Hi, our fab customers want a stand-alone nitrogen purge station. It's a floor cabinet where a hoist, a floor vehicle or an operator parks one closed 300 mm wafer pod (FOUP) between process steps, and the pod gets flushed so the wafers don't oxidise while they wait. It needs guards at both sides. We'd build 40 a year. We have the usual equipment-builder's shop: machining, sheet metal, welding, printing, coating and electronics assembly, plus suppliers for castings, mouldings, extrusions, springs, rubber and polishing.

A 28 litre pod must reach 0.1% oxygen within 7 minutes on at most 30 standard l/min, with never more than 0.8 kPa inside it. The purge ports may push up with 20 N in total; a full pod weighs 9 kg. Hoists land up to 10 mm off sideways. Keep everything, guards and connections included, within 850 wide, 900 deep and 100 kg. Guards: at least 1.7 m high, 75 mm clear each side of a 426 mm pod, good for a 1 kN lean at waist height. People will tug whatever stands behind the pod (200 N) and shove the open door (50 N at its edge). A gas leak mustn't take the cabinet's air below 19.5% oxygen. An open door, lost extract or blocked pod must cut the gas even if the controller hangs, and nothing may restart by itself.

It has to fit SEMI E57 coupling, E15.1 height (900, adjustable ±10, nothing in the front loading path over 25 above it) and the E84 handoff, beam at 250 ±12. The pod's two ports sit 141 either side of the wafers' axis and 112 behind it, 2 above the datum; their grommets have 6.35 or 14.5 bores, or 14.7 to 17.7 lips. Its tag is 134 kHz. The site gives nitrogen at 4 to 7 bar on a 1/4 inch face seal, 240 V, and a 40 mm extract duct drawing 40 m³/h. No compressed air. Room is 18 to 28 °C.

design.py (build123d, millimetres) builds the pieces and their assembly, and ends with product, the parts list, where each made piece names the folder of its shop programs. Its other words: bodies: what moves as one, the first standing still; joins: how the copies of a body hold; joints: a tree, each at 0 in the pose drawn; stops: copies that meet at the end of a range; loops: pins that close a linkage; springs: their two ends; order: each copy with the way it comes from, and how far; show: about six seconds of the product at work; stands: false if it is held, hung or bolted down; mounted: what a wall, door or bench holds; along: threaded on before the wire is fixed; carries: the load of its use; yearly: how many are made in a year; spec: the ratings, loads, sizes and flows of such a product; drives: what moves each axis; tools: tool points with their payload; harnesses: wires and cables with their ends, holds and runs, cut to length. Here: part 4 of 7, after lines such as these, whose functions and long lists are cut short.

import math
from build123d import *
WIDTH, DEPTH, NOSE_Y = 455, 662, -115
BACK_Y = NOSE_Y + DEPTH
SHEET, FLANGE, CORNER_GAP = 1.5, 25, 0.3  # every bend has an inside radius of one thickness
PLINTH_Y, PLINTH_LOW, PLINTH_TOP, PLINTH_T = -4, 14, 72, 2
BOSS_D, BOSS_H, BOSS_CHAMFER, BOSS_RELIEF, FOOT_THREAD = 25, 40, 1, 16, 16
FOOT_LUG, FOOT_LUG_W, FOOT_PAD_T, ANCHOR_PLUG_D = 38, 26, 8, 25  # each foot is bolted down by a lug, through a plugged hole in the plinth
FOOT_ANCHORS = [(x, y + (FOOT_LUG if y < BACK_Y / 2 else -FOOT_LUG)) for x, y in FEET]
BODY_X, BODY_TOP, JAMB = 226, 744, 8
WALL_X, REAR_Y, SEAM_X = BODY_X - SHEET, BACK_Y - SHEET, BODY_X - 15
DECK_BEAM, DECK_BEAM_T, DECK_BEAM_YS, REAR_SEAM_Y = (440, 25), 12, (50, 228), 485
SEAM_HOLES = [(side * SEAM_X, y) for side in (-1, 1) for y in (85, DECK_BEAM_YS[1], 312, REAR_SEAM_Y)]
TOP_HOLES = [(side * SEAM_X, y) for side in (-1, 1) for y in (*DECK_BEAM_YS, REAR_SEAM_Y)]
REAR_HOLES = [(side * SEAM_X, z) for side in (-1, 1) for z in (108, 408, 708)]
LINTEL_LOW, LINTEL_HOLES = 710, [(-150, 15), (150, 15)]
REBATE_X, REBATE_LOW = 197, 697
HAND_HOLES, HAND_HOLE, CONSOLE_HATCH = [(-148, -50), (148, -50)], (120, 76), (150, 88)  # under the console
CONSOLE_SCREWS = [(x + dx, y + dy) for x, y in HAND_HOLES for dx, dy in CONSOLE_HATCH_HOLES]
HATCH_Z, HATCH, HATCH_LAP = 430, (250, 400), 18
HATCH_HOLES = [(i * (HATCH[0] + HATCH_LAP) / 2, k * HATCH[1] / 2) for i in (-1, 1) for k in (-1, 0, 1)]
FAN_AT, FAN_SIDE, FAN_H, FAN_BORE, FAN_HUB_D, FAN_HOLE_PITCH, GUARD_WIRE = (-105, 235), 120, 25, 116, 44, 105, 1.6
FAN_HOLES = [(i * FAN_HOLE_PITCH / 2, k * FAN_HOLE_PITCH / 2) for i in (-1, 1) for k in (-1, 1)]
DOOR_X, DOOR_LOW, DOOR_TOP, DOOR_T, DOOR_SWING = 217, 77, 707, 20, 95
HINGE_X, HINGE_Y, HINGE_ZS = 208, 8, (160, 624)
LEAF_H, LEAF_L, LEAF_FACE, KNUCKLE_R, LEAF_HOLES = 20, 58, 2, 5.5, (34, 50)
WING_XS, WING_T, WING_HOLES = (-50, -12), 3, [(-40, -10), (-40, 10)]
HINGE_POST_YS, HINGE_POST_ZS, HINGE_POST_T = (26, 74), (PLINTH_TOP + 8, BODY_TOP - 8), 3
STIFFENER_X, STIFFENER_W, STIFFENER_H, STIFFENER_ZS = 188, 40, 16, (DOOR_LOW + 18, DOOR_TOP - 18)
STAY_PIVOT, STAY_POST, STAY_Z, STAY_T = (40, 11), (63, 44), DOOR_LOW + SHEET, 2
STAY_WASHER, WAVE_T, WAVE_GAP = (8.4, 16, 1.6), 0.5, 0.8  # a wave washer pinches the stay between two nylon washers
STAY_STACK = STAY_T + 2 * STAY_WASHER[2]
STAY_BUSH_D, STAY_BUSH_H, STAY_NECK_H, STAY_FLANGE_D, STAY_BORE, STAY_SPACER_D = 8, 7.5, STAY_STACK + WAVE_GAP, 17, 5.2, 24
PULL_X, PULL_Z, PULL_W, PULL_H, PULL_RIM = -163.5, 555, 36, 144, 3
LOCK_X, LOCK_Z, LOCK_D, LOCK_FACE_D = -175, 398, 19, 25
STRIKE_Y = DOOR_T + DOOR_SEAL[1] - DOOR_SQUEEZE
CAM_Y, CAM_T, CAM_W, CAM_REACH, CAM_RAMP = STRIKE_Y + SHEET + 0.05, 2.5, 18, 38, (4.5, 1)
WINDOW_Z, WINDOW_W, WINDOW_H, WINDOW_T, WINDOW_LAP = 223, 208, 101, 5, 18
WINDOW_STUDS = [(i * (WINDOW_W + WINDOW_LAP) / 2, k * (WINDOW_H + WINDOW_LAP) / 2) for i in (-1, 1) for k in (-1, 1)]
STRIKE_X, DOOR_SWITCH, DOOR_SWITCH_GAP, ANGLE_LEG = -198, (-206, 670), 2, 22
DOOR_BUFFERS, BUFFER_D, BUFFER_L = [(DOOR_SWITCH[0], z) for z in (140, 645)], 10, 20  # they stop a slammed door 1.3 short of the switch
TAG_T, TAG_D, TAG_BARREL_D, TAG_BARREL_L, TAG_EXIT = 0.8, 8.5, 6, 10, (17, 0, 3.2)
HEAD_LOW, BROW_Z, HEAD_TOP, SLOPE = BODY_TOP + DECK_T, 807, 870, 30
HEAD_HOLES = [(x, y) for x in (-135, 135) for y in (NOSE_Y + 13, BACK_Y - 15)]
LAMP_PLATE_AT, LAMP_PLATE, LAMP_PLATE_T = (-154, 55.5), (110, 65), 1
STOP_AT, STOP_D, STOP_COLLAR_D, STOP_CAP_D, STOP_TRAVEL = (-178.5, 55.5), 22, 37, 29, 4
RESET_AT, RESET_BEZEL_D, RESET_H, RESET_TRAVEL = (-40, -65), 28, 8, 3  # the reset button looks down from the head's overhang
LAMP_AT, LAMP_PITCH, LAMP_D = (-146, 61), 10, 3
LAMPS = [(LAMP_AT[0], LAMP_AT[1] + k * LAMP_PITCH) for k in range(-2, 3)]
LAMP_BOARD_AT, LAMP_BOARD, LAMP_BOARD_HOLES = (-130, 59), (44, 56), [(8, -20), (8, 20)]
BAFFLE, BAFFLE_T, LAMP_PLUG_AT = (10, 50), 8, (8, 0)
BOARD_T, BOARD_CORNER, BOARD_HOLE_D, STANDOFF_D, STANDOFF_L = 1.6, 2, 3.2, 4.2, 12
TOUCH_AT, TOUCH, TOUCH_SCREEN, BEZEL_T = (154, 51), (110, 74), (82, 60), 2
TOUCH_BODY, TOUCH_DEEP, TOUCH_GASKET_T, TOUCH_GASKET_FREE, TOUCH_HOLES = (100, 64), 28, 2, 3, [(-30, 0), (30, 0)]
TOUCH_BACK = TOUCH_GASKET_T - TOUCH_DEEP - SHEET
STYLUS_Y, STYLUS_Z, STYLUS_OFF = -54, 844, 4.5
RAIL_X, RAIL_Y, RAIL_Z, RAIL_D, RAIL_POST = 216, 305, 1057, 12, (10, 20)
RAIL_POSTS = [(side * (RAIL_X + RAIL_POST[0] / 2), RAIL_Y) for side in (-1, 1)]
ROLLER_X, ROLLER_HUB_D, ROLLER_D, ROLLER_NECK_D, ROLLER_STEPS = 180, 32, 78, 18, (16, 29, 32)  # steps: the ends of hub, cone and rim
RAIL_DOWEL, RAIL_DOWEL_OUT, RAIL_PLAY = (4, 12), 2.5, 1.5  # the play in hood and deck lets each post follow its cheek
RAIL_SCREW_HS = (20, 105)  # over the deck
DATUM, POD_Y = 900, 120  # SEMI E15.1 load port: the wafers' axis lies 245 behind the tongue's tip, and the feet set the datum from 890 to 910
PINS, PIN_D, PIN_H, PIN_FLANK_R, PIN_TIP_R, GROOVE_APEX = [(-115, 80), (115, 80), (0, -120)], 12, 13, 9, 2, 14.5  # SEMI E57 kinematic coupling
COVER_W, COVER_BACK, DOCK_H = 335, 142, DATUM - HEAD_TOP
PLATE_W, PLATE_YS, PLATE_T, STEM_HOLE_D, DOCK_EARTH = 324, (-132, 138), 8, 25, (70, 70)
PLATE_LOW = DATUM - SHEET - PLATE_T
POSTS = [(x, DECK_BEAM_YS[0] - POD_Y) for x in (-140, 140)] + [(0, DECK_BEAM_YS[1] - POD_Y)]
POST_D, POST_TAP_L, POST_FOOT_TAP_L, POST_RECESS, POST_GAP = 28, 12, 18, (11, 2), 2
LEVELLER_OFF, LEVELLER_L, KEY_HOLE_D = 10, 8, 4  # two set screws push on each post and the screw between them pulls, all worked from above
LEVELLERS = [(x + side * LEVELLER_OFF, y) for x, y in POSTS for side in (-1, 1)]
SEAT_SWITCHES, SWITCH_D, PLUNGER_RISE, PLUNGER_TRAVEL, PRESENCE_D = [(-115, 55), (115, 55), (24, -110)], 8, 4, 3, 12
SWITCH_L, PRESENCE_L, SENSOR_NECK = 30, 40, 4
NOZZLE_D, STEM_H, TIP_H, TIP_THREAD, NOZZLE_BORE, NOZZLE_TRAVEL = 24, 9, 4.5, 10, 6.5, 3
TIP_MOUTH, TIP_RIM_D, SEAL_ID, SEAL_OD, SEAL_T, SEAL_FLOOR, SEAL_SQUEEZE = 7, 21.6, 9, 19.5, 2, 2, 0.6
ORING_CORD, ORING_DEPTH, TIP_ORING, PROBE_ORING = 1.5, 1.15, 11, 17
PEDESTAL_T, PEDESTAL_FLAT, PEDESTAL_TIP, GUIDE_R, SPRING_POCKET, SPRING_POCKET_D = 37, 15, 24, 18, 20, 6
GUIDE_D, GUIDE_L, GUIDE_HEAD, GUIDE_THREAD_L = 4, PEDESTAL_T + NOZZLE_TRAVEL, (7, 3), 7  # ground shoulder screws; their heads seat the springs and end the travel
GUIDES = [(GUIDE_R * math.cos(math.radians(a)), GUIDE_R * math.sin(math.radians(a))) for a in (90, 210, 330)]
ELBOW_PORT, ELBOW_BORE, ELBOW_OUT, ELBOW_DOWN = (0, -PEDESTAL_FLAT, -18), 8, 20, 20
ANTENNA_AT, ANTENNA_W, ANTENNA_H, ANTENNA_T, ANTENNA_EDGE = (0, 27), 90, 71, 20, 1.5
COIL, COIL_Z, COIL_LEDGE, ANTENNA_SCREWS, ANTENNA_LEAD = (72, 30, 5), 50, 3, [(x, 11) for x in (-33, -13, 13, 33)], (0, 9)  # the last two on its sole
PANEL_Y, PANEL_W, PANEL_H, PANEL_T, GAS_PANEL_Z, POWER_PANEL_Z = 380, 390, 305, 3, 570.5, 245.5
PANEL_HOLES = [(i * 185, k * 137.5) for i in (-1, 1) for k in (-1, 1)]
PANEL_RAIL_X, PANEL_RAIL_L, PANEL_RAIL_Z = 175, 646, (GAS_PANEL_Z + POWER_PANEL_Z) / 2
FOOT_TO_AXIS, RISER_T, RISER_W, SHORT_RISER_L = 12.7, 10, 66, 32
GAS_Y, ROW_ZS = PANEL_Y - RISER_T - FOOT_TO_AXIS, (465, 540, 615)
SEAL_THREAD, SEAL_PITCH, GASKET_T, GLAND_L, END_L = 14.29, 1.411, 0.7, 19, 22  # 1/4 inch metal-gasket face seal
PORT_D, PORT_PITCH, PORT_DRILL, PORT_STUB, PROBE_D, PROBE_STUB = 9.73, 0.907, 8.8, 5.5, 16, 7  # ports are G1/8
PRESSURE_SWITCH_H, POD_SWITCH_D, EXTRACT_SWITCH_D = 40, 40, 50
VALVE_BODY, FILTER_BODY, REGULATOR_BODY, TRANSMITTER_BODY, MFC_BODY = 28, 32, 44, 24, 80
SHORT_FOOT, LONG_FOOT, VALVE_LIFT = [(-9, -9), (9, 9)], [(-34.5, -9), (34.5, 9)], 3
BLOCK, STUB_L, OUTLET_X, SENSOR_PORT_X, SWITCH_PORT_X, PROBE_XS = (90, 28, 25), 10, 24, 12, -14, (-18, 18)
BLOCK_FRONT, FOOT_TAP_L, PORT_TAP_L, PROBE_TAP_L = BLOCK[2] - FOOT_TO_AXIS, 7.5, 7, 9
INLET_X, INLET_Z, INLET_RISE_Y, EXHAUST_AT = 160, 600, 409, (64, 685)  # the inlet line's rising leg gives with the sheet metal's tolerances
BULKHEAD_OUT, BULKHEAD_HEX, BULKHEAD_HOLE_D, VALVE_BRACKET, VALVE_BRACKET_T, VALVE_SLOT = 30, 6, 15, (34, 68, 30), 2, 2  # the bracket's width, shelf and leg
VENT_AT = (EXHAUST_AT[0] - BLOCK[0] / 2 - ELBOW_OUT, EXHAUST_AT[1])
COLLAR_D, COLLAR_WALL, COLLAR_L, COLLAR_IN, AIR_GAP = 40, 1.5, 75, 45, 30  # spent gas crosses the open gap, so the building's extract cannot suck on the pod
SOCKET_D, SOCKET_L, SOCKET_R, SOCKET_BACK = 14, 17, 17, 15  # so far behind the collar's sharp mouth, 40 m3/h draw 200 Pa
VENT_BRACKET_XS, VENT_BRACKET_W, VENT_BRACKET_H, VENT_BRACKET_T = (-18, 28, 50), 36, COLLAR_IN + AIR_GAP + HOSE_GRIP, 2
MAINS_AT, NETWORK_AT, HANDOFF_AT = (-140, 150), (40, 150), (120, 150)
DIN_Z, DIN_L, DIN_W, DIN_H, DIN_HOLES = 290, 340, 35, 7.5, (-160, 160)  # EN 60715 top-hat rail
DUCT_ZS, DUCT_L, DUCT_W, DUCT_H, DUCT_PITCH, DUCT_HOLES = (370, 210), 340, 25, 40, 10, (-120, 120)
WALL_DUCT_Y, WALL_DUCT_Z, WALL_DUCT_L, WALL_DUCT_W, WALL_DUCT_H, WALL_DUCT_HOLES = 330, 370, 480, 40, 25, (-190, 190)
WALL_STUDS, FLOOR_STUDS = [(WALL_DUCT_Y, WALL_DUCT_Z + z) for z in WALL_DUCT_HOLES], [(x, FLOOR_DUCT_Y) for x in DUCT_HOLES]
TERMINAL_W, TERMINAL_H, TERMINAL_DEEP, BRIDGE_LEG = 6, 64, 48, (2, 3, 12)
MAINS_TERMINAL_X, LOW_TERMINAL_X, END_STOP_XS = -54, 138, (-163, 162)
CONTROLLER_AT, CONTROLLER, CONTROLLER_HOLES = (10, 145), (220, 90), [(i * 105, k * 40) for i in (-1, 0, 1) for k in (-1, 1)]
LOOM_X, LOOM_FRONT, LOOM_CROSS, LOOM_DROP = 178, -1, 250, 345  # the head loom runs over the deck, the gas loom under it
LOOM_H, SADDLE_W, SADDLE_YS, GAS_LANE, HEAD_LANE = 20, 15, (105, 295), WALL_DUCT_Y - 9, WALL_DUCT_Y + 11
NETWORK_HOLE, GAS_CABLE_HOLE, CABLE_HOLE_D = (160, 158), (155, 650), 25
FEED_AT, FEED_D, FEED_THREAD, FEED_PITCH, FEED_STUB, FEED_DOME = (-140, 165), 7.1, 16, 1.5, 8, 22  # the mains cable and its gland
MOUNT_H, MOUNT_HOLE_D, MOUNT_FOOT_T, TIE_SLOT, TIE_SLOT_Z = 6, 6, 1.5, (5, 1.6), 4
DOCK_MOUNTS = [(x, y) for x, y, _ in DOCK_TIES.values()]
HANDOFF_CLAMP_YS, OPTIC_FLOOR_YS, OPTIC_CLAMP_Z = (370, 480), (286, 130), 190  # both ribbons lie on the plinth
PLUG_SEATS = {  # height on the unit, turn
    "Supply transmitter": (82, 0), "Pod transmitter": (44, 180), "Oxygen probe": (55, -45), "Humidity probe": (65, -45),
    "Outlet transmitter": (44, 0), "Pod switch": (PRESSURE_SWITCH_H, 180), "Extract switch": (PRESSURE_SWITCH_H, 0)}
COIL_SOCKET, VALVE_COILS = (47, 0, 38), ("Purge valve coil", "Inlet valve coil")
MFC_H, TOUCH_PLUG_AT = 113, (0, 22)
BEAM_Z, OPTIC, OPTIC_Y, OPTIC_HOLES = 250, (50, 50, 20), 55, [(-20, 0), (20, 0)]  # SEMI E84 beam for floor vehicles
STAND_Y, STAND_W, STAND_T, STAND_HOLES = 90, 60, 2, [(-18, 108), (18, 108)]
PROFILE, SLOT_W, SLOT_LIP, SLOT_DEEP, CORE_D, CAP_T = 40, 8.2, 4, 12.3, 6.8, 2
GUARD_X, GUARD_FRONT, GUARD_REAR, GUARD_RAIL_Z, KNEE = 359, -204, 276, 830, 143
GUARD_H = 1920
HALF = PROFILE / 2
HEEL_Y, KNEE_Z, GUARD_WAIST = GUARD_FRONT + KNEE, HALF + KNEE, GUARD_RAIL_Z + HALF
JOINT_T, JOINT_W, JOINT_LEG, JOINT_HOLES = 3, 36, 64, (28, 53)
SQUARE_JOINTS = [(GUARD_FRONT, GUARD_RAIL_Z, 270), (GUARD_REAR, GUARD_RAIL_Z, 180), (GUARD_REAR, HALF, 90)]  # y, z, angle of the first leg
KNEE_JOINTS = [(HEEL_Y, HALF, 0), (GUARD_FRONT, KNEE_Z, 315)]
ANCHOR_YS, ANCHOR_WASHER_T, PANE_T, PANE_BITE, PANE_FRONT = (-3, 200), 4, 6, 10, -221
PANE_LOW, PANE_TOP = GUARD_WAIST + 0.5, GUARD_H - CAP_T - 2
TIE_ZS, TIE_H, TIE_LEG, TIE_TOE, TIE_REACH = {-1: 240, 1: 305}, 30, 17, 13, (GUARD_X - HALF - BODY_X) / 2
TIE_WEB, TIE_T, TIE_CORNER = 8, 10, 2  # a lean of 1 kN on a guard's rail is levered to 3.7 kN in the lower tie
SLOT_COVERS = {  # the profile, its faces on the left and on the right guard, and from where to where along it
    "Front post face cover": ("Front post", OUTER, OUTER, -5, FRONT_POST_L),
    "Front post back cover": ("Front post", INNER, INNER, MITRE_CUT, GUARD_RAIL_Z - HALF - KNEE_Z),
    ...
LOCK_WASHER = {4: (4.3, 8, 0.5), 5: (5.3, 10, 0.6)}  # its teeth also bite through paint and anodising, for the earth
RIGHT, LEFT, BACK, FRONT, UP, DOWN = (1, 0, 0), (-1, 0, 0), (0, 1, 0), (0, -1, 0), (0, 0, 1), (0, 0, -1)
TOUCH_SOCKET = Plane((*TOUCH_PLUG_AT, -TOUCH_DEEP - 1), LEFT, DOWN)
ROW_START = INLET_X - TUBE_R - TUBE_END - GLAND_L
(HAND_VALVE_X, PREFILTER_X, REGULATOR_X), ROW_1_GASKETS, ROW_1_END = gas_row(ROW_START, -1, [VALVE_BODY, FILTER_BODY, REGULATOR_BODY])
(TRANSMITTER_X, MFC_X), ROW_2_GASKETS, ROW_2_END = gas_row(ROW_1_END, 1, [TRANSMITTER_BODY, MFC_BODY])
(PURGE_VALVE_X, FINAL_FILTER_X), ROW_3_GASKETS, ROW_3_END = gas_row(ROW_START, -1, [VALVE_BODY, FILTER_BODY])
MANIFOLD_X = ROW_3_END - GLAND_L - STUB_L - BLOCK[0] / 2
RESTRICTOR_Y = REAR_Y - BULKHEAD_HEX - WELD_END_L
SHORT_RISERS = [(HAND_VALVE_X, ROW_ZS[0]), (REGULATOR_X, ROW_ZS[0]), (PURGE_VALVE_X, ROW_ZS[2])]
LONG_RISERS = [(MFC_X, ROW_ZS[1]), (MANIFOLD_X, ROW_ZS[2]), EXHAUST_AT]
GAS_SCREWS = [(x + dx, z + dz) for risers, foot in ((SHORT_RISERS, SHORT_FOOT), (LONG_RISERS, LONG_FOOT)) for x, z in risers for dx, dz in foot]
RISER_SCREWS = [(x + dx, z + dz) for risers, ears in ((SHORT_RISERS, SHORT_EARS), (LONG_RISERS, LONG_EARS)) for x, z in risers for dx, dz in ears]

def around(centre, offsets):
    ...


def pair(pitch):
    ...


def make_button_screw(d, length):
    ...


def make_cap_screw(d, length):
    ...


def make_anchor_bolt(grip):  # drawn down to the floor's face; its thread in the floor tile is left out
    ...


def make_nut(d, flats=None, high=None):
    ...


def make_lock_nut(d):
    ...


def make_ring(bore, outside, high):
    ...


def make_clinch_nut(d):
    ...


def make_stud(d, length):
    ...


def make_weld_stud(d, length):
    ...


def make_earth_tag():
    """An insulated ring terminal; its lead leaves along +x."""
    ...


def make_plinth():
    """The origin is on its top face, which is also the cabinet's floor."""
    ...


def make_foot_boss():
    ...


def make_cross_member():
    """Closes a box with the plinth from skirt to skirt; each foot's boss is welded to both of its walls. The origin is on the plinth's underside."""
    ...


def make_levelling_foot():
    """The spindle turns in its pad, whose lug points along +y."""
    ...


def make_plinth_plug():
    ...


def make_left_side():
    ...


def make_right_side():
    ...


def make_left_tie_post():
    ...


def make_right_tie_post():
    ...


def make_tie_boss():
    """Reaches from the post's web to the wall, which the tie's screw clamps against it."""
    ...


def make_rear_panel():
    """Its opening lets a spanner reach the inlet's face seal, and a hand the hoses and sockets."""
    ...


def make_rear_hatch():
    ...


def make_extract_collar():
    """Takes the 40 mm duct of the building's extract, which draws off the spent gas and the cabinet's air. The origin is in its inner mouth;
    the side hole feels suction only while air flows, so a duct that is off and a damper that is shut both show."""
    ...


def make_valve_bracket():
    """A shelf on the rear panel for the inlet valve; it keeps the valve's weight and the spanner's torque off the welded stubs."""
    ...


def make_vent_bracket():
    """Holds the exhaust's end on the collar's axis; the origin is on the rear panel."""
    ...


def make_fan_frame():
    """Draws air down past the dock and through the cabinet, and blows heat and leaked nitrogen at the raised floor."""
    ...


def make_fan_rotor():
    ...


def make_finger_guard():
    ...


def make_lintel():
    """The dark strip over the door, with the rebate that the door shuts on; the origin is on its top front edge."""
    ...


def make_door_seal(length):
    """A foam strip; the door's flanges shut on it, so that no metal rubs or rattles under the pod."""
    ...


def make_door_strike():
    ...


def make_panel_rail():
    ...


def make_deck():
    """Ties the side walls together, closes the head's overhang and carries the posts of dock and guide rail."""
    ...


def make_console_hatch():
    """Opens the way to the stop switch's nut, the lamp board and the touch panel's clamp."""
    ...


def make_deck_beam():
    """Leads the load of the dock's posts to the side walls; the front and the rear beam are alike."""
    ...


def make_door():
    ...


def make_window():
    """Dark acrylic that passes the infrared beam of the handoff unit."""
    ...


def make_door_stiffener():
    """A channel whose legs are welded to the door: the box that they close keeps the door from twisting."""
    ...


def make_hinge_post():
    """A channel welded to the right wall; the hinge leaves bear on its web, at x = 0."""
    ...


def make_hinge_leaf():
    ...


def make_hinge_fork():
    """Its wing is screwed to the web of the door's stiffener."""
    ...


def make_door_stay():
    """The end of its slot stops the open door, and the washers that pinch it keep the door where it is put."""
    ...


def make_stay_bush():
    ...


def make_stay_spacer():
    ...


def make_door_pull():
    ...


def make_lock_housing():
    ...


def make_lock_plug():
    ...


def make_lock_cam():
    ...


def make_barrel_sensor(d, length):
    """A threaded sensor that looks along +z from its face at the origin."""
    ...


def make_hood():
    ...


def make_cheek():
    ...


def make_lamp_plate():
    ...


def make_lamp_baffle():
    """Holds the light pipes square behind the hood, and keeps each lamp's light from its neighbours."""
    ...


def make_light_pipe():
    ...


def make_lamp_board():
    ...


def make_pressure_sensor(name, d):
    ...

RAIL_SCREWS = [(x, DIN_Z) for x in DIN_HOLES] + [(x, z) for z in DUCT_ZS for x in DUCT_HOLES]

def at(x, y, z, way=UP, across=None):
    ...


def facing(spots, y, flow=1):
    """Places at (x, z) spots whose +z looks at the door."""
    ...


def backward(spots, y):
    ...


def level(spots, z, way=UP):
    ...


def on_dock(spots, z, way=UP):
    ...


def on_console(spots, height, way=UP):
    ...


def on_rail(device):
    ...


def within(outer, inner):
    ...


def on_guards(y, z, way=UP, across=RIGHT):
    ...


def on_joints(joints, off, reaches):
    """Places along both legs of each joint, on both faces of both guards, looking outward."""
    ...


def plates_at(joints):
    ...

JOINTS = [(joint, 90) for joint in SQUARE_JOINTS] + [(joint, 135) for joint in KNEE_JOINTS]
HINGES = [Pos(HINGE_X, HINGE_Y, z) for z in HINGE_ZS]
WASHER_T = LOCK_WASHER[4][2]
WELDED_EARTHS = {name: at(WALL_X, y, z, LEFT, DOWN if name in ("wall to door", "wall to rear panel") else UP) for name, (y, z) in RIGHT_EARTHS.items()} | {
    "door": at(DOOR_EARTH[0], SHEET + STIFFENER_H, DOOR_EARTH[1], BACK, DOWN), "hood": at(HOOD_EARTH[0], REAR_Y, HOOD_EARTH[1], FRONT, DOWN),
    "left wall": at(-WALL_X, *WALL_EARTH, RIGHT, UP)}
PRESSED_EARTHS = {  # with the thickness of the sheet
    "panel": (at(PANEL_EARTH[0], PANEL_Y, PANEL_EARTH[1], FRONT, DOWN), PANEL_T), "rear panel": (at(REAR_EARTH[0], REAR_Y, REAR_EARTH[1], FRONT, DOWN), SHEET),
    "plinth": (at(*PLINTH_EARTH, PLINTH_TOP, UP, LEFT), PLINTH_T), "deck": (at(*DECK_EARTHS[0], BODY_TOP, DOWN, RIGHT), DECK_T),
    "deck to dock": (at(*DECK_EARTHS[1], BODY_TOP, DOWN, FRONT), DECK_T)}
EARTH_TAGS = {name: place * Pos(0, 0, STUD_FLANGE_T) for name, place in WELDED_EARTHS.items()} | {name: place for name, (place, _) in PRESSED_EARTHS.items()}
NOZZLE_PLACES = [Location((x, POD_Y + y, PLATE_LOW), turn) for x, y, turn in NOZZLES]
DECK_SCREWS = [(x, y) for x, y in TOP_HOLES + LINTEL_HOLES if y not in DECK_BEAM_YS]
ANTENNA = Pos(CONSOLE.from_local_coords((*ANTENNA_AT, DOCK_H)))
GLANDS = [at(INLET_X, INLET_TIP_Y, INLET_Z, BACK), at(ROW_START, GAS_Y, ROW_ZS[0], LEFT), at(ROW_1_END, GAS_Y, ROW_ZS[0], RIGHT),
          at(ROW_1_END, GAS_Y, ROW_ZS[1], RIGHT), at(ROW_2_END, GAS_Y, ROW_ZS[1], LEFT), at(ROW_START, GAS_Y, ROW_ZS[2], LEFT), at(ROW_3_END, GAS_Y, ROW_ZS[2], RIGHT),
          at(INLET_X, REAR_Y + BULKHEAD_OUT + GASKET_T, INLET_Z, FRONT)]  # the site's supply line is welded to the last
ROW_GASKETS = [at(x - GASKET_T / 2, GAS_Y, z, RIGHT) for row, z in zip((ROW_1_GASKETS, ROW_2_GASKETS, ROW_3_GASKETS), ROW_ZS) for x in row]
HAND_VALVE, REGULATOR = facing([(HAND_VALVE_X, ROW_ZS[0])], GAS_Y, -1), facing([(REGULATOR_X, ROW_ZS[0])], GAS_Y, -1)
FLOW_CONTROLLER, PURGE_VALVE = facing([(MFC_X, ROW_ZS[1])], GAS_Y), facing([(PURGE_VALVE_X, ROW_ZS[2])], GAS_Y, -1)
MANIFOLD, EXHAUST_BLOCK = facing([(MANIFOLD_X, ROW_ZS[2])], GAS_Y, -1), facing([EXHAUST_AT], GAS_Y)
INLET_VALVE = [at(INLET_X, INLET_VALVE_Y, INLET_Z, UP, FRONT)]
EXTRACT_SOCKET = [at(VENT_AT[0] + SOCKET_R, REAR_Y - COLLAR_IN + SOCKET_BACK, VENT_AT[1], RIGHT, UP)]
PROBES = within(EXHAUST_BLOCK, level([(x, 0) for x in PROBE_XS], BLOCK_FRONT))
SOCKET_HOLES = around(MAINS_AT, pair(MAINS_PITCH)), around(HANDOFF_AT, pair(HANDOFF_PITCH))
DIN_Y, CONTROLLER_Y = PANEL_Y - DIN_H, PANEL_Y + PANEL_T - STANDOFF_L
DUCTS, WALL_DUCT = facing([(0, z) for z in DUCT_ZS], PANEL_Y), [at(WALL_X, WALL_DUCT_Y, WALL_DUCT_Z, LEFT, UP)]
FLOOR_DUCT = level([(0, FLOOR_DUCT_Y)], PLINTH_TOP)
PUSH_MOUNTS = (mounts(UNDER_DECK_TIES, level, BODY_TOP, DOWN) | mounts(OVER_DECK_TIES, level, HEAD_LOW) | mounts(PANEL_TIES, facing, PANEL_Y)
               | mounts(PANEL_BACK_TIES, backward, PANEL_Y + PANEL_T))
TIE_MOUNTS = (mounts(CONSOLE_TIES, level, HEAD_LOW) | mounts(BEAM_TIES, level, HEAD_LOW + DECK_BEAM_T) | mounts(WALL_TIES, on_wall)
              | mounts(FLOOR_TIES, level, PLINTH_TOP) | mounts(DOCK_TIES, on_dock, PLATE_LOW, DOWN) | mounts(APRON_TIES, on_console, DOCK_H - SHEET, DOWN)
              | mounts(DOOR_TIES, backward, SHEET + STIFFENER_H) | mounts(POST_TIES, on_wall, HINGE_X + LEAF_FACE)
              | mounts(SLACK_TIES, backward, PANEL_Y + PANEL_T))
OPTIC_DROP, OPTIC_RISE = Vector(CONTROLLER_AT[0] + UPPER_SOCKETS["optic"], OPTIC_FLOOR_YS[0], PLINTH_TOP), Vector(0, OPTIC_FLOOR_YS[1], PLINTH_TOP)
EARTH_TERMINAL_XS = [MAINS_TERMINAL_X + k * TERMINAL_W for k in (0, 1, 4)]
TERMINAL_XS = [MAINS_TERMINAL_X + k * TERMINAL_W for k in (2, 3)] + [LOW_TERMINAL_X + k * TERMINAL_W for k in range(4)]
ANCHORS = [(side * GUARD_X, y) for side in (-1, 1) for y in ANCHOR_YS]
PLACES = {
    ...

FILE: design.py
    "Foot anchor": level(FOOT_ANCHORS, FOOT_PAD_T),
    "Plinth plug": level(FOOT_ANCHORS, PLINTH_TOP),
    "Plinth clinch nut": level(SEAM_HOLES + STAND_HOLES + [STAY_POST], PLINTH_TOP - PLINTH_T, DOWN),
    "Left side": [Pos(-BODY_X, 0, 0)],
    "Right side": [Pos(BODY_X, 0, 0)],
    "Left tie post": [at(-WALL_X, GUARD_REAR, 0, UP, RIGHT)],
    "Right tie post": [at(WALL_X, GUARD_REAR, 0, UP, LEFT)],
    "Tie boss": [at(side * WALL_X, GUARD_REAR, z, (-side, 0, 0)) for side, z in TIE_ZS.items()],
    "Door strike": [Pos(-WALL_X, STRIKE_Y, DOOR_LOW)],
    "Panel rail": [at(-WALL_X, PANEL_Y + PANEL_T, PANEL_RAIL_Z, UP, RIGHT), at(WALL_X, PANEL_Y + PANEL_T, PANEL_RAIL_Z, DOWN, LEFT)],
    "Rail clinch nut": backward(sorted(around((0, GAS_PANEL_Z), PANEL_HOLES) + around((0, POWER_PANEL_Z), PANEL_HOLES)), PANEL_Y + PANEL_T + SHEET),
    "Top clinch nut": level(TOP_HOLES + LINTEL_HOLES, BODY_TOP - SHEET, DOWN),
    "Rear clinch nut": facing(REAR_HOLES, REAR_Y - SHEET),
    "Wall stud": [at(BODY_X, y, z, LEFT) for y, z in WALL_STUDS],
    "Wall nut": [at(WALL_X - 1.5, y, z, LEFT) for y, z in WALL_STUDS],
    "Floor stud": level(FLOOR_STUDS, PLINTH_TOP - PLINTH_T),
    "Floor nut": level(FLOOR_STUDS, PLINTH_TOP + 1.5),
    "Earth stud": list(WELDED_EARTHS.values()),
    "Panel earth stud": [place * Pos(0, 0, -sheet) for place, sheet in PRESSED_EARTHS.values()],
    "Earth tag": [*EARTH_TAGS.values(), *within(on_dock([DOCK_EARTH], PLATE_LOW - WASHER_T, DOWN), [Rot(0, 0, 180)])],
    "Earth washer": within(EARTH_TAGS.values(), [Pos(0, 0, TAG_T)]) + on_dock([DOCK_EARTH], PLATE_LOW, DOWN),
    "Earth nut": within(EARTH_TAGS.values(), [Pos(0, 0, TAG_T + WASHER_T)]),
    "Plinth screw": level(SEAM_HOLES, PLINTH_TOP + SHEET),
    "Rear panel": [Pos(0, BACK_Y, 0)],
    "Rear screw": backward(REAR_HOLES, BACK_Y),
    "Extract collar": backward([VENT_AT], REAR_Y - COLLAR_IN),
    "Extract socket": EXTRACT_SOCKET,
    "Extract switch": within(EXTRACT_SOCKET, [Pos(0, 0, SOCKET_L)]),
    "Vent bracket": facing([VENT_AT], REAR_Y, -1),
    "Valve bracket": [Pos(INLET_X, REAR_Y, INLET_Z - FOOT_TO_AXIS)],
    "Hatch clinch nut": facing(around((0, HATCH_Z), HATCH_HOLES), REAR_Y),
    "Rear hatch": backward([(0, HATCH_Z)], BACK_Y),
    "Hatch screw": backward(around((0, HATCH_Z), HATCH_HOLES), BACK_Y + SHEET),
    "Fan clinch nut": level(around(FAN_AT, FAN_HOLES), PLINTH_TOP - PLINTH_T, DOWN),
    "Fan frame": level([FAN_AT], PLINTH_TOP),
    "Fan rotor": level([FAN_AT], PLINTH_TOP),
    "Finger guard": level([FAN_AT], PLINTH_TOP + FAN_H),
    "Fan washer": level(around(FAN_AT, FAN_HOLES), PLINTH_TOP + FAN_H + GUARD_WIRE),
    "Fan screw": level(around(FAN_AT, FAN_HOLES), PLINTH_TOP + FAN_H + GUARD_WIRE + WASHER_T),
    "Deck": [Pos(0, 0, BODY_TOP)],
    "Lintel": [Pos(0, 0, BODY_TOP)],
    "Lintel seal": facing([(0, DOOR_TOP - SHEET)], STRIKE_Y),
    "Strike seal": [at(-DOOR_X, STRIKE_Y, (DOOR_LOW + DOOR_TOP) / 2, FRONT, UP)],
    "Deck washer": level(DECK_SCREWS, HEAD_LOW),
    "Deck screw": level(DECK_SCREWS, HEAD_LOW + LOCK_WASHER[5][2]),
    "Deck beam": [Pos(0, y, HEAD_LOW) for y in DECK_BEAM_YS],
    "Beam screw": level([(x, y) for x, y in TOP_HOLES if y in DECK_BEAM_YS], HEAD_LOW + DECK_BEAM_T),
    "Deck clinch nut": level(CONSOLE_SCREWS, HEAD_LOW),
    "Console hatch": level(HAND_HOLES, BODY_TOP - SHEET),
    "Console screw": level(CONSOLE_SCREWS, BODY_TOP - SHEET, DOWN),
    "Door": [Pos()],
    "Door stiffener": [Pos(STIFFENER_X, SHEET, 0)],
    "Window": backward([(0, WINDOW_Z)], SHEET),
    "Window stud": backward(around((0, WINDOW_Z), WINDOW_STUDS), SHEET),
    "Window washer": backward(around((0, WINDOW_Z), WINDOW_STUDS), SHEET + WINDOW_T),
    "Window nut": backward(around((0, WINDOW_Z), WINDOW_STUDS), SHEET + WINDOW_T + 0.8),
    "Door pull": facing([(PULL_X, PULL_Z)], 0),
    "Lock housing": facing([(LOCK_X, LOCK_Z)], 0),
    "Lock plug": facing([(LOCK_X, LOCK_Z)], 0),
    "Lock cam": facing([(LOCK_X, LOCK_Z)], CAM_Y + CAM_T),
    "Cam screw": backward([(LOCK_X, LOCK_Z)], CAM_Y + CAM_T),
    "Lock nut": backward([(LOCK_X, LOCK_Z)], SHEET),
    "Hinge post": [Pos(HINGE_X + LEAF_FACE, 0, 0)],
    "Hinge clinch nut": within(HINGES, [at(LEAF_FACE + HINGE_POST_T, y, 0, RIGHT) for y in LEAF_HOLES]),
    "Hinge leaf": HINGES,
    "Hinge screw": within(HINGES, [at(-KNUCKLE_R, y, 0, LEFT) for y in LEAF_HOLES]),
    "Hinge fork": HINGES,
    "Fork clinch nut": within(HINGES, facing(WING_HOLES, STIFFENER_H - HINGE_Y)),
    "Fork screw": within(HINGES, backward(WING_HOLES, SHEET + STIFFENER_H + WING_T - HINGE_Y)),
    "Door stay": [at(*STAY_PIVOT, STAY_Z + STAY_WASHER[2], UP, Vector(STAY_POST) - Vector(STAY_PIVOT))],
    "Stay bush": level([STAY_PIVOT, STAY_POST], STAY_Z),
    "Stay washer": [place for z in (0, STAY_WASHER[2] + STAY_T) for place in level([STAY_PIVOT, STAY_POST], STAY_Z + z)],
    "Wave washer": level([STAY_PIVOT, STAY_POST], STAY_Z + STAY_STACK),
    "Stay spacer": level([STAY_POST], PLINTH_TOP),
    "Stay pivot screw": level([STAY_PIVOT], STAY_Z + STAY_BUSH_H),
    "Stay post screw": level([STAY_POST], STAY_Z + STAY_BUSH_H),
    "Door clinch nut": level([STAY_PIVOT], DOOR_LOW, DOWN),
    "Door switch": facing([DOOR_SWITCH], SHEET + DOOR_SWITCH_GAP),
    "Door switch nut": facing([DOOR_SWITCH], STRIKE_Y) + backward([DOOR_SWITCH], STRIKE_Y + SHEET),

    "Door buffer": facing(DOOR_BUFFERS, STRIKE_Y),
    "Buffer screw": backward(DOOR_BUFFERS, STRIKE_Y + SHEET),
    "Hood": [Pos()],
    "Cheek": level(pair(WIDTH - SHEET), HEAD_LOW),
    "Hood clinch nut": level(HEAD_HOLES, HEAD_LOW + SHEET),
    "Hood screw": level(HEAD_HOLES, BODY_TOP, DOWN),
    "Lamp plate": on_console([LAMP_PLATE_AT], 0),
    "Lamp baffle": on_console([LAMP_AT], -SHEET - BAFFLE_T),
    "Light pipe": on_console(LAMPS, LAMP_PLATE_T),
    "Lamp standoff": on_console(around(LAMP_BOARD_AT, LAMP_BOARD_HOLES), 0, DOWN),
    "Lamp board": on_console([LAMP_BOARD_AT], -STANDOFF_L - BOARD_T),
    "Lamp board screw": on_console(around(LAMP_BOARD_AT, LAMP_BOARD_HOLES), -STANDOFF_L - BOARD_T, DOWN),
    "Stop switch": on_console([STOP_AT], LAMP_PLATE_T),
    "Stop button": on_console([STOP_AT], LAMP_PLATE_T),
    "Stop nut": on_console([STOP_AT], -SHEET, DOWN),
    "Reset switch": level([RESET_AT], BODY_TOP, DOWN),
    "Reset button": level([RESET_AT], BODY_TOP, DOWN),
    "Reset nut": level([RESET_AT], HEAD_LOW),
    "Touch panel": on_console([TOUCH_AT], TOUCH_GASKET_T),
    "Touch screen": on_console([TOUCH_AT], TOUCH_GASKET_T),
    "Touch gasket": on_console([TOUCH_AT], 0),
    "Touch clamp": on_console([TOUCH_AT], TOUCH_BACK),
    "Touch clamp screw": on_console(around(TOUCH_AT, TOUCH_HOLES), TOUCH_BACK, DOWN),
    "Stylus holder": [Pos(WIDTH / 2 + STYLUS_OFF, STYLUS_Y, STYLUS_Z)],
    "Stylus": [Pos(WIDTH / 2 + STYLUS_OFF, STYLUS_Y, STYLUS_Z)],
    "Rail post": level(RAIL_POSTS, HEAD_LOW),
    "Rail dowel": level(RAIL_POSTS, HEAD_LOW - RAIL_DOWEL_OUT),
    "Cheek screw": [at(side * WIDTH / 2, RAIL_Y, HEAD_LOW + z, (side, 0, 0)) for side in (-1, 1) for z in RAIL_SCREW_HS],
    "Guide bar": [at(0, RAIL_Y, RAIL_Z, RIGHT)],
    "Guide bar screw": [at(x + side * RAIL_POST[0] / 2, y, RAIL_Z, (side, 0, 0)) for side, (x, y) in zip((-1, 1), RAIL_POSTS)],
    "Guide roller": [at(side * ROLLER_X, RAIL_Y, RAIL_Z, (side, 0, 0)) for side in (-1, 1)],
    "Dock cover": on_dock([(0, 0)], DATUM),
    "Dock fascia": on_console([(0, 0)], DOCK_H),
    "Dock cheek": on_dock(pair(COVER_W - SHEET), DATUM),
    "Dock plate": on_dock([(0, 0)], PLATE_LOW),
    "Dock post": on_dock(POSTS, HEAD_LOW + DECK_BEAM_T),
    "Post foot screw": on_dock(POSTS, BODY_TOP, DOWN),
    "Post screw": on_dock(POSTS, PLATE_LOW + PLATE_T - POST_RECESS[1]),
    "Levelling screw": on_dock(LEVELLERS, PLATE_LOW - POST_GAP + LEVELLER_L),
    "Pod pin": on_dock(PINS, DATUM),
    "Pin washer": on_dock(PINS, PLATE_LOW, DOWN),
    "Pin screw": on_dock(PINS, PLATE_LOW - WASHER_T, DOWN),
    "Bond screw": on_dock([DOCK_EARTH], PLATE_LOW - WASHER_T - TAG_T, DOWN),
    "Nozzle body": NOZZLE_PLACES,
    "Nozzle tip": within(NOZZLE_PLACES, [Pos(0, 0, STEM_H)]),
    "Tip seal": within(NOZZLE_PLACES, [Pos(0, 0, STEM_H + SEAL_FLOOR)]),
    "Tip O-ring": within(NOZZLE_PLACES, [Pos(0, 0, STEM_H - ORING_DEPTH / 2)]),
    "Nozzle elbow": within(NOZZLE_PLACES, [Pos(ELBOW_PORT)]),
    "Nozzle screw": within(NOZZLE_PLACES, level(GUIDES, -GUIDE_L, DOWN)),
    "Nozzle spring": within(NOZZLE_PLACES, level(GUIDES, -GUIDE_L)),
    "Seat switch": on_dock(SEAT_SWITCHES, DATUM - SHEET),
    "Seat plunger": on_dock(SEAT_SWITCHES, DATUM - SHEET),
    "Seat switch nut": on_dock(SEAT_SWITCHES, PLATE_LOW, DOWN),
    "Presence sensor": on_dock([(0, 0)], DATUM - 0.5),
    "Presence nut": on_dock([(0, 0)], PLATE_LOW, DOWN),
    "Antenna housing": [ANTENNA],
    "Antenna coil": within([ANTENNA], backward([(0, COIL_Z)], ANTENNA_T - COIL[2])),
    "Antenna insert": on_console(around(ANTENNA_AT, ANTENNA_SCREWS), DOCK_H, DOWN),
    "Antenna screw": on_console(around(ANTENNA_AT, ANTENNA_SCREWS), DOCK_H - SHEET, DOWN),
    "Mount screw": on_dock(DOCK_MOUNTS, PLATE_LOW - MOUNT_FOOT_T, DOWN),
    "Gas panel": facing([(0, GAS_PANEL_Z)], PANEL_Y + PANEL_T),
    "Panel screw": facing(around((0, GAS_PANEL_Z), PANEL_HOLES) + around((0, POWER_PANEL_Z), PANEL_HOLES), PANEL_Y),
    "Short riser": facing(SHORT_RISERS, PANEL_Y),
    "Long riser": facing(LONG_RISERS, PANEL_Y),
    "Unit screw": backward(GAS_SCREWS, PANEL_Y - 0.1),
    "Riser screw": facing(RISER_SCREWS, PANEL_Y - RISER_T),
    "Riser clinch nut": backward(RISER_SCREWS, PANEL_Y + PANEL_T),
    "Inlet bulkhead": backward([(INLET_X, INLET_Z)], REAR_Y),
    "Inlet bulkhead nut": backward([(INLET_X, INLET_Z)], BACK_Y),
    "Flow restrictor": facing([(INLET_X, INLET_Z)], RESTRICTOR_Y),
    "Inlet valve": INLET_VALVE,
    "Inlet valve coil": within(INLET_VALVE, [Rot(0, 0, -90)]),
    "Inlet valve plunger": INLET_VALVE,
    "Inlet valve screw": within(INLET_VALVE, level(SHORT_FOOT, -FOOT_TO_AXIS - VALVE_BRACKET_T, DOWN)),
    "Inlet line": [Pos(ROW_START + GLAND_L, GAS_Y, ROW_ZS[0])],
    "Regulated line": facing([(ROW_1_END - GLAND_L, ROW_ZS[0])], GAS_Y),
    "Metered line": facing([(ROW_START + GLAND_L, ROW_ZS[2])], GAS_Y),
    "Gland": GLANDS[:-1],
    "Site gland": GLANDS[-1:],
    "Gland nut": GLANDS,
    "Seal gasket": [GLANDS[0], *ROW_GASKETS, GLANDS[-1]],
    "Hand valve": HAND_VALVE,
    "Hand valve handle": HAND_VALVE,
    "Gas filter": facing([(PREFILTER_X, ROW_ZS[0]), (FINAL_FILTER_X, ROW_ZS[2])], GAS_Y, -1),
    "Regulator": REGULATOR,
    "Regulator knob": REGULATOR,
    "Pressure gauge": within(REGULATOR, [Pos(0, REGULATOR_BODY / 2, 0)]),
    "Supply transmitter": facing([(TRANSMITTER_X, ROW_ZS[1])], GAS_Y),
    "Flow controller": FLOW_CONTROLLER,
    "Flow controller case": FLOW_CONTROLLER,
    "Purge valve": PURGE_VALVE,
    "Purge valve coil": within(PURGE_VALVE, [Rot(0, 0, 180)]),
    "Purge valve plunger": PURGE_VALVE,
    "Manifold": MANIFOLD,
    "Pod transmitter": within(MANIFOLD, [at(SENSOR_PORT_X, -BLOCK[1] / 2, 0, FRONT, LEFT)]),
    "Pod switch": within(MANIFOLD, [Pos(SWITCH_PORT_X, 0, BLOCK_FRONT)]),
    "Gallery plug": within(MANIFOLD, [at(BLOCK[0] / 2, 0, 0, RIGHT, BACK)]),
    "Relief valve": within(NOZZLE_PLACES[:1], level([(0, 0)], -PEDESTAL_T, DOWN)),
    "Outlet relief valve": within(NOZZLE_PLACES[1:], level([(0, 0)], -PEDESTAL_T, DOWN)),
    "Exhaust block": EXHAUST_BLOCK,
    "Outlet transmitter": within(EXHAUST_BLOCK, [at(0, BLOCK[1] / 2, 0, BACK, LEFT)]),
    "Tube connector": [Pos(MANIFOLD_X - OUTLET_X, GAS_Y - BLOCK_FRONT, ROW_ZS[2])],
    "Exhaust elbow": within(EXHAUST_BLOCK, [at(s * BLOCK[0] / 2, 0, 0, (0, 0, -s), FRONT) for s in (1, -1)]),
    "Oxygen probe": PROBES[:1],
    "Humidity probe": PROBES[1:],
    "Probe O-ring": within(PROBES, [Pos(0, 0, -ORING_DEPTH / 2)]),
    "Exhaust bulkhead": backward([VENT_AT], REAR_Y - VENT_BRACKET_H),
    "Exhaust bulkhead nut": facing([VENT_AT], REAR_Y - VENT_BRACKET_H - VENT_BRACKET_T),
    "Power panel": facing([(0, POWER_PANEL_Z)], PANEL_Y + PANEL_T),
    "Grommet": facing([NETWORK_HOLE, GAS_CABLE_HOLE, VENT_AT], PANEL_Y + PANEL_T) + level([(LOOM_X, LOOM_DROP)], HEAD_LOW, DOWN),
    "Wire saddle": [at(LOOM_X, y, HEAD_LOW, UP, BACK) for y in SADDLE_YS],
    "Push mount": list(PUSH_MOUNTS.values()),
    "Tie mount": list(TIE_MOUNTS.values()),
    "Ribbon clamp": [at(HANDOFF_AT[0], y, PLINTH_TOP, UP, BACK) for y in HANDOFF_CLAMP_YS]
    + [at(*OPTIC_RISE + (OPTIC_DROP - OPTIC_RISE) * share, UP, OPTIC_DROP - OPTIC_RISE) for share in (0.85, 0.15)] + [at(0, STAND_Y + STAND_T, OPTIC_CLAMP_Z, BACK, DOWN)],
    "Cable gland": backward([FEED_AT], PANEL_Y + PANEL_T),
    "Cable gland nut": facing([FEED_AT], PANEL_Y),
    "DIN rail": facing([(0, DIN_Z)], PANEL_Y),
    "Wire duct": DUCTS,
    "Duct lid": within(DUCTS, [Pos(0, 0, DUCT_H)]),
    "Wall duct": WALL_DUCT,
    "Wall duct lid": within(WALL_DUCT, [Pos(0, 0, WALL_DUCT_H)]),
    "Floor duct": FLOOR_DUCT,
    "Floor duct lid": within(FLOOR_DUCT, [Pos(0, 0, WALL_DUCT_H)]),
    "Panel clinch nut": backward(RAIL_SCREWS, PANEL_Y + PANEL_T),
    "Rail screw": facing(RAIL_SCREWS[:2], PANEL_Y - 1) + facing(RAIL_SCREWS[2:], PANEL_Y - 1.5),
    "Isolator": on_rail("Isolator"),
    "Breaker": on_rail("Breaker"),
    "Mains filter": on_rail("Mains filter"),
    "Stop supply": on_rail("Stop supply"),
    "Contactor": on_rail("Contactor"),
    "Power supply": on_rail("Power supply"),
    "Safety relay": on_rail("Safety relay"),
    "Tag reader": on_rail("Tag reader"),
    "Earth terminal": facing([(x, DIN_Z) for x in EARTH_TERMINAL_XS], DIN_Y),
    "Terminal": facing([(x, DIN_Z) for x in TERMINAL_XS], DIN_Y),
    "Terminal bridge": facing([(TERMINAL_XS[-1] - TERMINAL_W / 2, DIN_Z)], DIN_Y - TERMINAL_DEEP),
    "End stop": facing([(x, DIN_Z) for x in END_STOP_XS], DIN_Y),
    "Controller standoff": facing(around(CONTROLLER_AT, CONTROLLER_HOLES), PANEL_Y + PANEL_T),
    "Controller board": facing([CONTROLLER_AT], CONTROLLER_Y),
    "Controller screw": facing(around(CONTROLLER_AT, CONTROLLER_HOLES), CONTROLLER_Y - BOARD_T),
    "D-sub plug": within(FLOW_CONTROLLER, [Pos(0, 0, MFC_H)]) + within(on_console([TOUCH_AT], TOUCH_GASKET_T), [Location(TOUCH_SOCKET)]),
    "Optic stand": [Pos(0, 0, PLINTH_TOP)],
    "Stand screw": level(STAND_HOLES, PLINTH_TOP + STAND_T),
    "Handoff optic": [Pos(0, OPTIC_Y, BEAM_Z - OPTIC[2] / 2)],
    "Optic screw": level(around((0, OPTIC_Y), OPTIC_HOLES), BEAM_Z + OPTIC[2] / 2),
    "Optic nut": level(around((0, OPTIC_Y), OPTIC_HOLES), BEAM_Z - OPTIC[2] / 2 - STAND_T, DOWN),
    "Mains inlet": backward([MAINS_AT], BACK_Y),
    "Inlet boot": backward([MAINS_AT], BACK_Y),
    "Handoff socket": backward([HANDOFF_AT], BACK_Y),
    "Socket screw": backward(SOCKET_HOLES[0], BACK_Y + 3),
    "Jack post": backward(SOCKET_HOLES[1], BACK_Y + 1),
    "Socket nut": within(facing(SOCKET_HOLES[0] + SOCKET_HOLES[1], REAR_Y), [Rot(0, 0, 30)]),
    "Network socket": backward([NETWORK_AT], BACK_Y),
    "Network nut": facing([NETWORK_AT], REAR_Y),
    "Floor rail": on_guards(GUARD_REAR + HALF, HALF, FRONT),
    "Knee brace": on_guards(HEEL_Y, HALF, (0, -1, 1)),
    "Front post": on_guards(GUARD_FRONT, KNEE_Z),
    "Top rail": on_guards(GUARD_REAR - HALF, GUARD_RAIL_Z, FRONT),
    "Rear post": on_guards(GUARD_REAR, PROFILE),
    "Corner plate": plates_at(SQUARE_JOINTS),
    "Knee plate": plates_at(KNEE_JOINTS),
    "Double slot nut": on_joints(JOINTS, HALF - SLOT_LIP, [sum(JOINT_HOLES) / 2]),
    "Guard screw": on_joints(JOINTS, HALF + JOINT_T, JOINT_HOLES),
    "End cap": on_guards(GUARD_FRONT, GUARD_WAIST - CAP_T) + on_guards(GUARD_REAR, GUARD_H - CAP_T) + on_guards(GUARD_REAR + HALF, HALF, BACK),
    "Pane": on_guards(0, GUARD_WAIST),
    "Post gasket": on_guards(GUARD_REAR - HALF, PANE_LOW),
    "Rail gasket": on_guards(GUARD_FRONT + HALF + 1, GUARD_WAIST, BACK),
    "Edge trim": on_guards(PANE_FRONT + 4, PANE_LOW, UP, LEFT),
    "Guard tie": [Pos(side * (GUARD_X - HALF + BODY_X) / 2, GUARD_REAR, z) for side, z in TIE_ZS.items()],
    "Tie slot nut": [at(side * (GUARD_X - HALF + SLOT_LIP), GUARD_REAR, z, (-side, 0, 0), UP) for side, z in TIE_ZS.items()],
    "Tie screw": [at(side * (x + way * TIE_T), GUARD_REAR, z, (side * way, 0, 0)) for side, z in TIE_ZS.items() for x, way in ((BODY_X, 1), (GUARD_X - HALF, -1))],
    "Anchor washer": level(ANCHORS, PROFILE),
    "Anchor bolt": level(ANCHORS, PROFILE + ANCHOR_WASHER_T),
}
PLACES["Sensor plug"] = [PLACES[name][0] * Location((0, 0, height), turn) for name, (height, turn) in PLUG_SEATS.items()]
PLACES["Sensor plug"] += [PLACES[name][0] * at(*COIL_SOCKET, RIGHT, DOWN) for name in VALVE_COILS]
PLACES |= {name: [guard * Rot(0, 0, face) * Pos(0, -HALF, start) for guard, faces in zip(PLACES[profile], (left, right)) for face in faces]
           for name, (profile, left, right, start, _) in SLOT_COVERS.items()}

if __name__ == "__main__":
    def copies(name, piece):
        return [place * piece for place in PLACES[name]]

    assembly = Compound(children=[
        *copies("Plinth", make_plinth()),  # Plinth
        *copies("Foot boss", make_foot_boss()),  # Foot boss
        *copies("Cross member", make_cross_member()),  # Cross member
        *copies("Levelling foot", make_levelling_foot()),  # Levelling foot
        *copies("Foot nut", make_nut(FOOT_THREAD)),  # Foot nut
        *copies("Foot anchor", make_anchor_bolt(FOOT_PAD_T)),  # Foot anchor
        *copies("Plinth plug", make_plinth_plug()),  # Plinth plug
        *copies("Plinth clinch nut", make_clinch_nut(5)),  # Plinth clinch nut
        *copies("Left side", make_left_side()),  # Left side
        *copies("Right side", make_right_side()),  # Right side
        *copies("Left tie post", make_left_tie_post()),  # Left tie post
        *copies("Right tie post", make_right_tie_post()),  # Right tie post
        *copies("Tie boss", make_tie_boss()),  # Tie boss
        *copies("Door strike", make_door_strike()),  # Door strike
        *copies("Panel rail", make_panel_rail()),  # Panel rail
        *copies("Rail clinch nut", make_clinch_nut(5)),  # Rail clinch nut
        *copies("Top clinch nut", make_clinch_nut(5)),  # Top clinch nut
        *copies("Rear clinch nut", make_clinch_nut(4)),  # Rear clinch nut
        *copies("Wall stud", make_stud(4, 8)),  # Wall stud
        *copies("Wall nut", make_nut(4)),  # Wall nut
        *copies("Floor stud", make_stud(4, 8)),  # Floor stud
        *copies("Floor nut", make_nut(4)),  # Floor nut
        *copies("Earth stud", make_weld_stud(4, 10)),  # Earth stud
        *copies("Panel earth stud", make_stud(4, 12)),  # Panel earth stud
        *copies("Earth tag", make_earth_tag()),  # Earth tag
        *copies("Earth washer", make_ring(*LOCK_WASHER[4])),  # Earth washer
        *copies("Earth nut", make_nut(4)),  # Earth nut
        *copies("Plinth screw", make_button_screw(5, 10)),  # Plinth screw

        *copies("Rear panel", make_rear_panel()),  # Rear panel
        *copies("Rear screw", make_button_screw(4, 8)),  # Rear screw
        *copies("Extract collar", make_extract_collar()),  # Extract collar
        *copies("Extract socket", make_ring(PORT_D, SOCKET_D, SOCKET_L)),  # Extract socket
        *copies("Extract switch", make_pressure_sensor("Extract switch", EXTRACT_SWITCH_D)),  # Extract switch
        *copies("Vent bracket", make_vent_bracket()),  # Vent bracket
        *copies("Valve bracket", make_valve_bracket()),  # Valve bracket
        *copies("Hatch clinch nut", make_clinch_nut(4)),  # Hatch clinch nut
        *copies("Rear hatch", make_rear_hatch()),  # Rear hatch
        *copies("Hatch screw", make_button_screw(4, 8)),  # Hatch screw
        *copies("Fan clinch nut", make_clinch_nut(4)),  # Fan clinch nut
        *copies("Fan frame", make_fan_frame()),  # Fan frame
        *copies("Fan rotor", make_fan_rotor()),  # Fan rotor
        *copies("Finger guard", make_finger_guard()),  # Finger guard
        *copies("Fan washer", make_ring(*LOCK_WASHER[4])),  # Fan washer
        *copies("Fan screw", make_cap_screw(4, 35)),  # Fan screw
        *copies("Deck", make_deck()),  # Deck
        *copies("Lintel", make_lintel()),  # Lintel
        *copies("Lintel seal", make_door_seal(2 * REBATE_X)),  # Lintel seal
        *copies("Strike seal", make_door_seal(DOOR_TOP - DOOR_LOW)),  # Strike seal
        *copies("Deck washer", make_ring(*LOCK_WASHER[5])),  # Deck washer
        *copies("Deck screw", make_button_screw(5, 10)),  # Deck screw
        *copies("Deck beam", make_deck_beam()),  # Deck beam
        *copies("Beam screw", make_button_screw(5, 20)),  # Beam screw
        *copies("Deck clinch nut", make_clinch_nut(4)),  # Deck clinch nut
        *copies("Console hatch", make_console_hatch()),  # Console hatch
        *copies("Console screw", make_button_screw(4, 8)),  # Console screw
        *copies("Door", make_door()),  # Door
        *copies("Door stiffener", make_door_stiffener()),  # Door stiffener
        *copies("Window", make_window()),  # Window
        *copies("Window stud", make_weld_stud(4, 12)),  # Window stud
        *copies("Window washer", make_ring(4.3, 9, 0.8)),  # Window washer
        *copies("Window nut", make_lock_nut(4)),  # Window nut
        *copies("Door pull", make_door_pull()),  # Door pull
        *copies("Lock housing", make_lock_housing()),  # Lock housing
        *copies("Lock plug", make_lock_plug()),  # Lock plug
        *copies("Lock cam", make_lock_cam()),  # Lock cam
        *copies("Cam screw", make_button_screw(6, 8)),  # Cam screw
        *copies("Lock nut", make_nut(LOCK_D, 22, 4)),  # Lock nut
        *copies("Hinge post", make_hinge_post()),  # Hinge post
        *copies("Hinge clinch nut", make_clinch_nut(5)),  # Hinge clinch nut
        *copies("Hinge leaf", make_hinge_leaf()),  # Hinge leaf
        *copies("Hinge screw", make_cap_screw(5, 16)),  # Hinge screw
        *copies("Hinge fork", make_hinge_fork()),  # Hinge fork
        *copies("Fork clinch nut", make_clinch_nut(5)),  # Fork clinch nut
        *copies("Fork screw", make_button_screw(5, 10)),  # Fork screw
        *copies("Door stay", make_door_stay()),  # Door stay
        *copies("Stay bush", make_stay_bush()),  # Stay bush
        *copies("Stay washer", make_ring(*STAY_WASHER)),  # Stay washer
        *copies("Wave washer", make_ring(*STAY_WASHER[:2], WAVE_T)),  # Wave washer
        *copies("Stay spacer", make_stay_spacer()),  # Stay spacer
        *copies("Stay pivot screw", make_button_screw(5, 12)),  # Stay pivot screw
        *copies("Stay post screw", make_button_screw(5, 20)),  # Stay post screw
        *copies("Door clinch nut", make_clinch_nut(5)),  # Door clinch nut
        *copies("Door switch", make_barrel_sensor(SWITCH_D, SWITCH_L)),  # Door switch
        *copies("Door switch nut", make_nut(SWITCH_D, 13, 4)),  # Door switch nut
        *copies("Door buffer", make_ring(4, BUFFER_D, BUFFER_L)),  # Door buffer
        *copies("Buffer screw", make_button_screw(4, 12)),  # Buffer screw
        *copies("Hood", make_hood()),  # Hood
        *copies("Cheek", make_cheek()),  # Cheek
        *copies("Hood clinch nut", make_clinch_nut(5)),  # Hood clinch nut
        *copies("Hood screw", make_button_screw(5, 10)),  # Hood screw
        *copies("Lamp plate", make_lamp_plate()),  # Lamp plate
        *copies("Lamp baffle", make_lamp_baffle()),  # Lamp baffle
        *copies("Light pipe", make_light_pipe()),  # Light pipe
        *copies("Lamp standoff", make_ring(3, STANDOFF_D, STANDOFF_L)),  # Lamp standoff
        *copies("Lamp board", make_lamp_board()),  # Lamp board
        *copies("Lamp board screw", make_button_screw(3, 6)),  # Lamp board screw
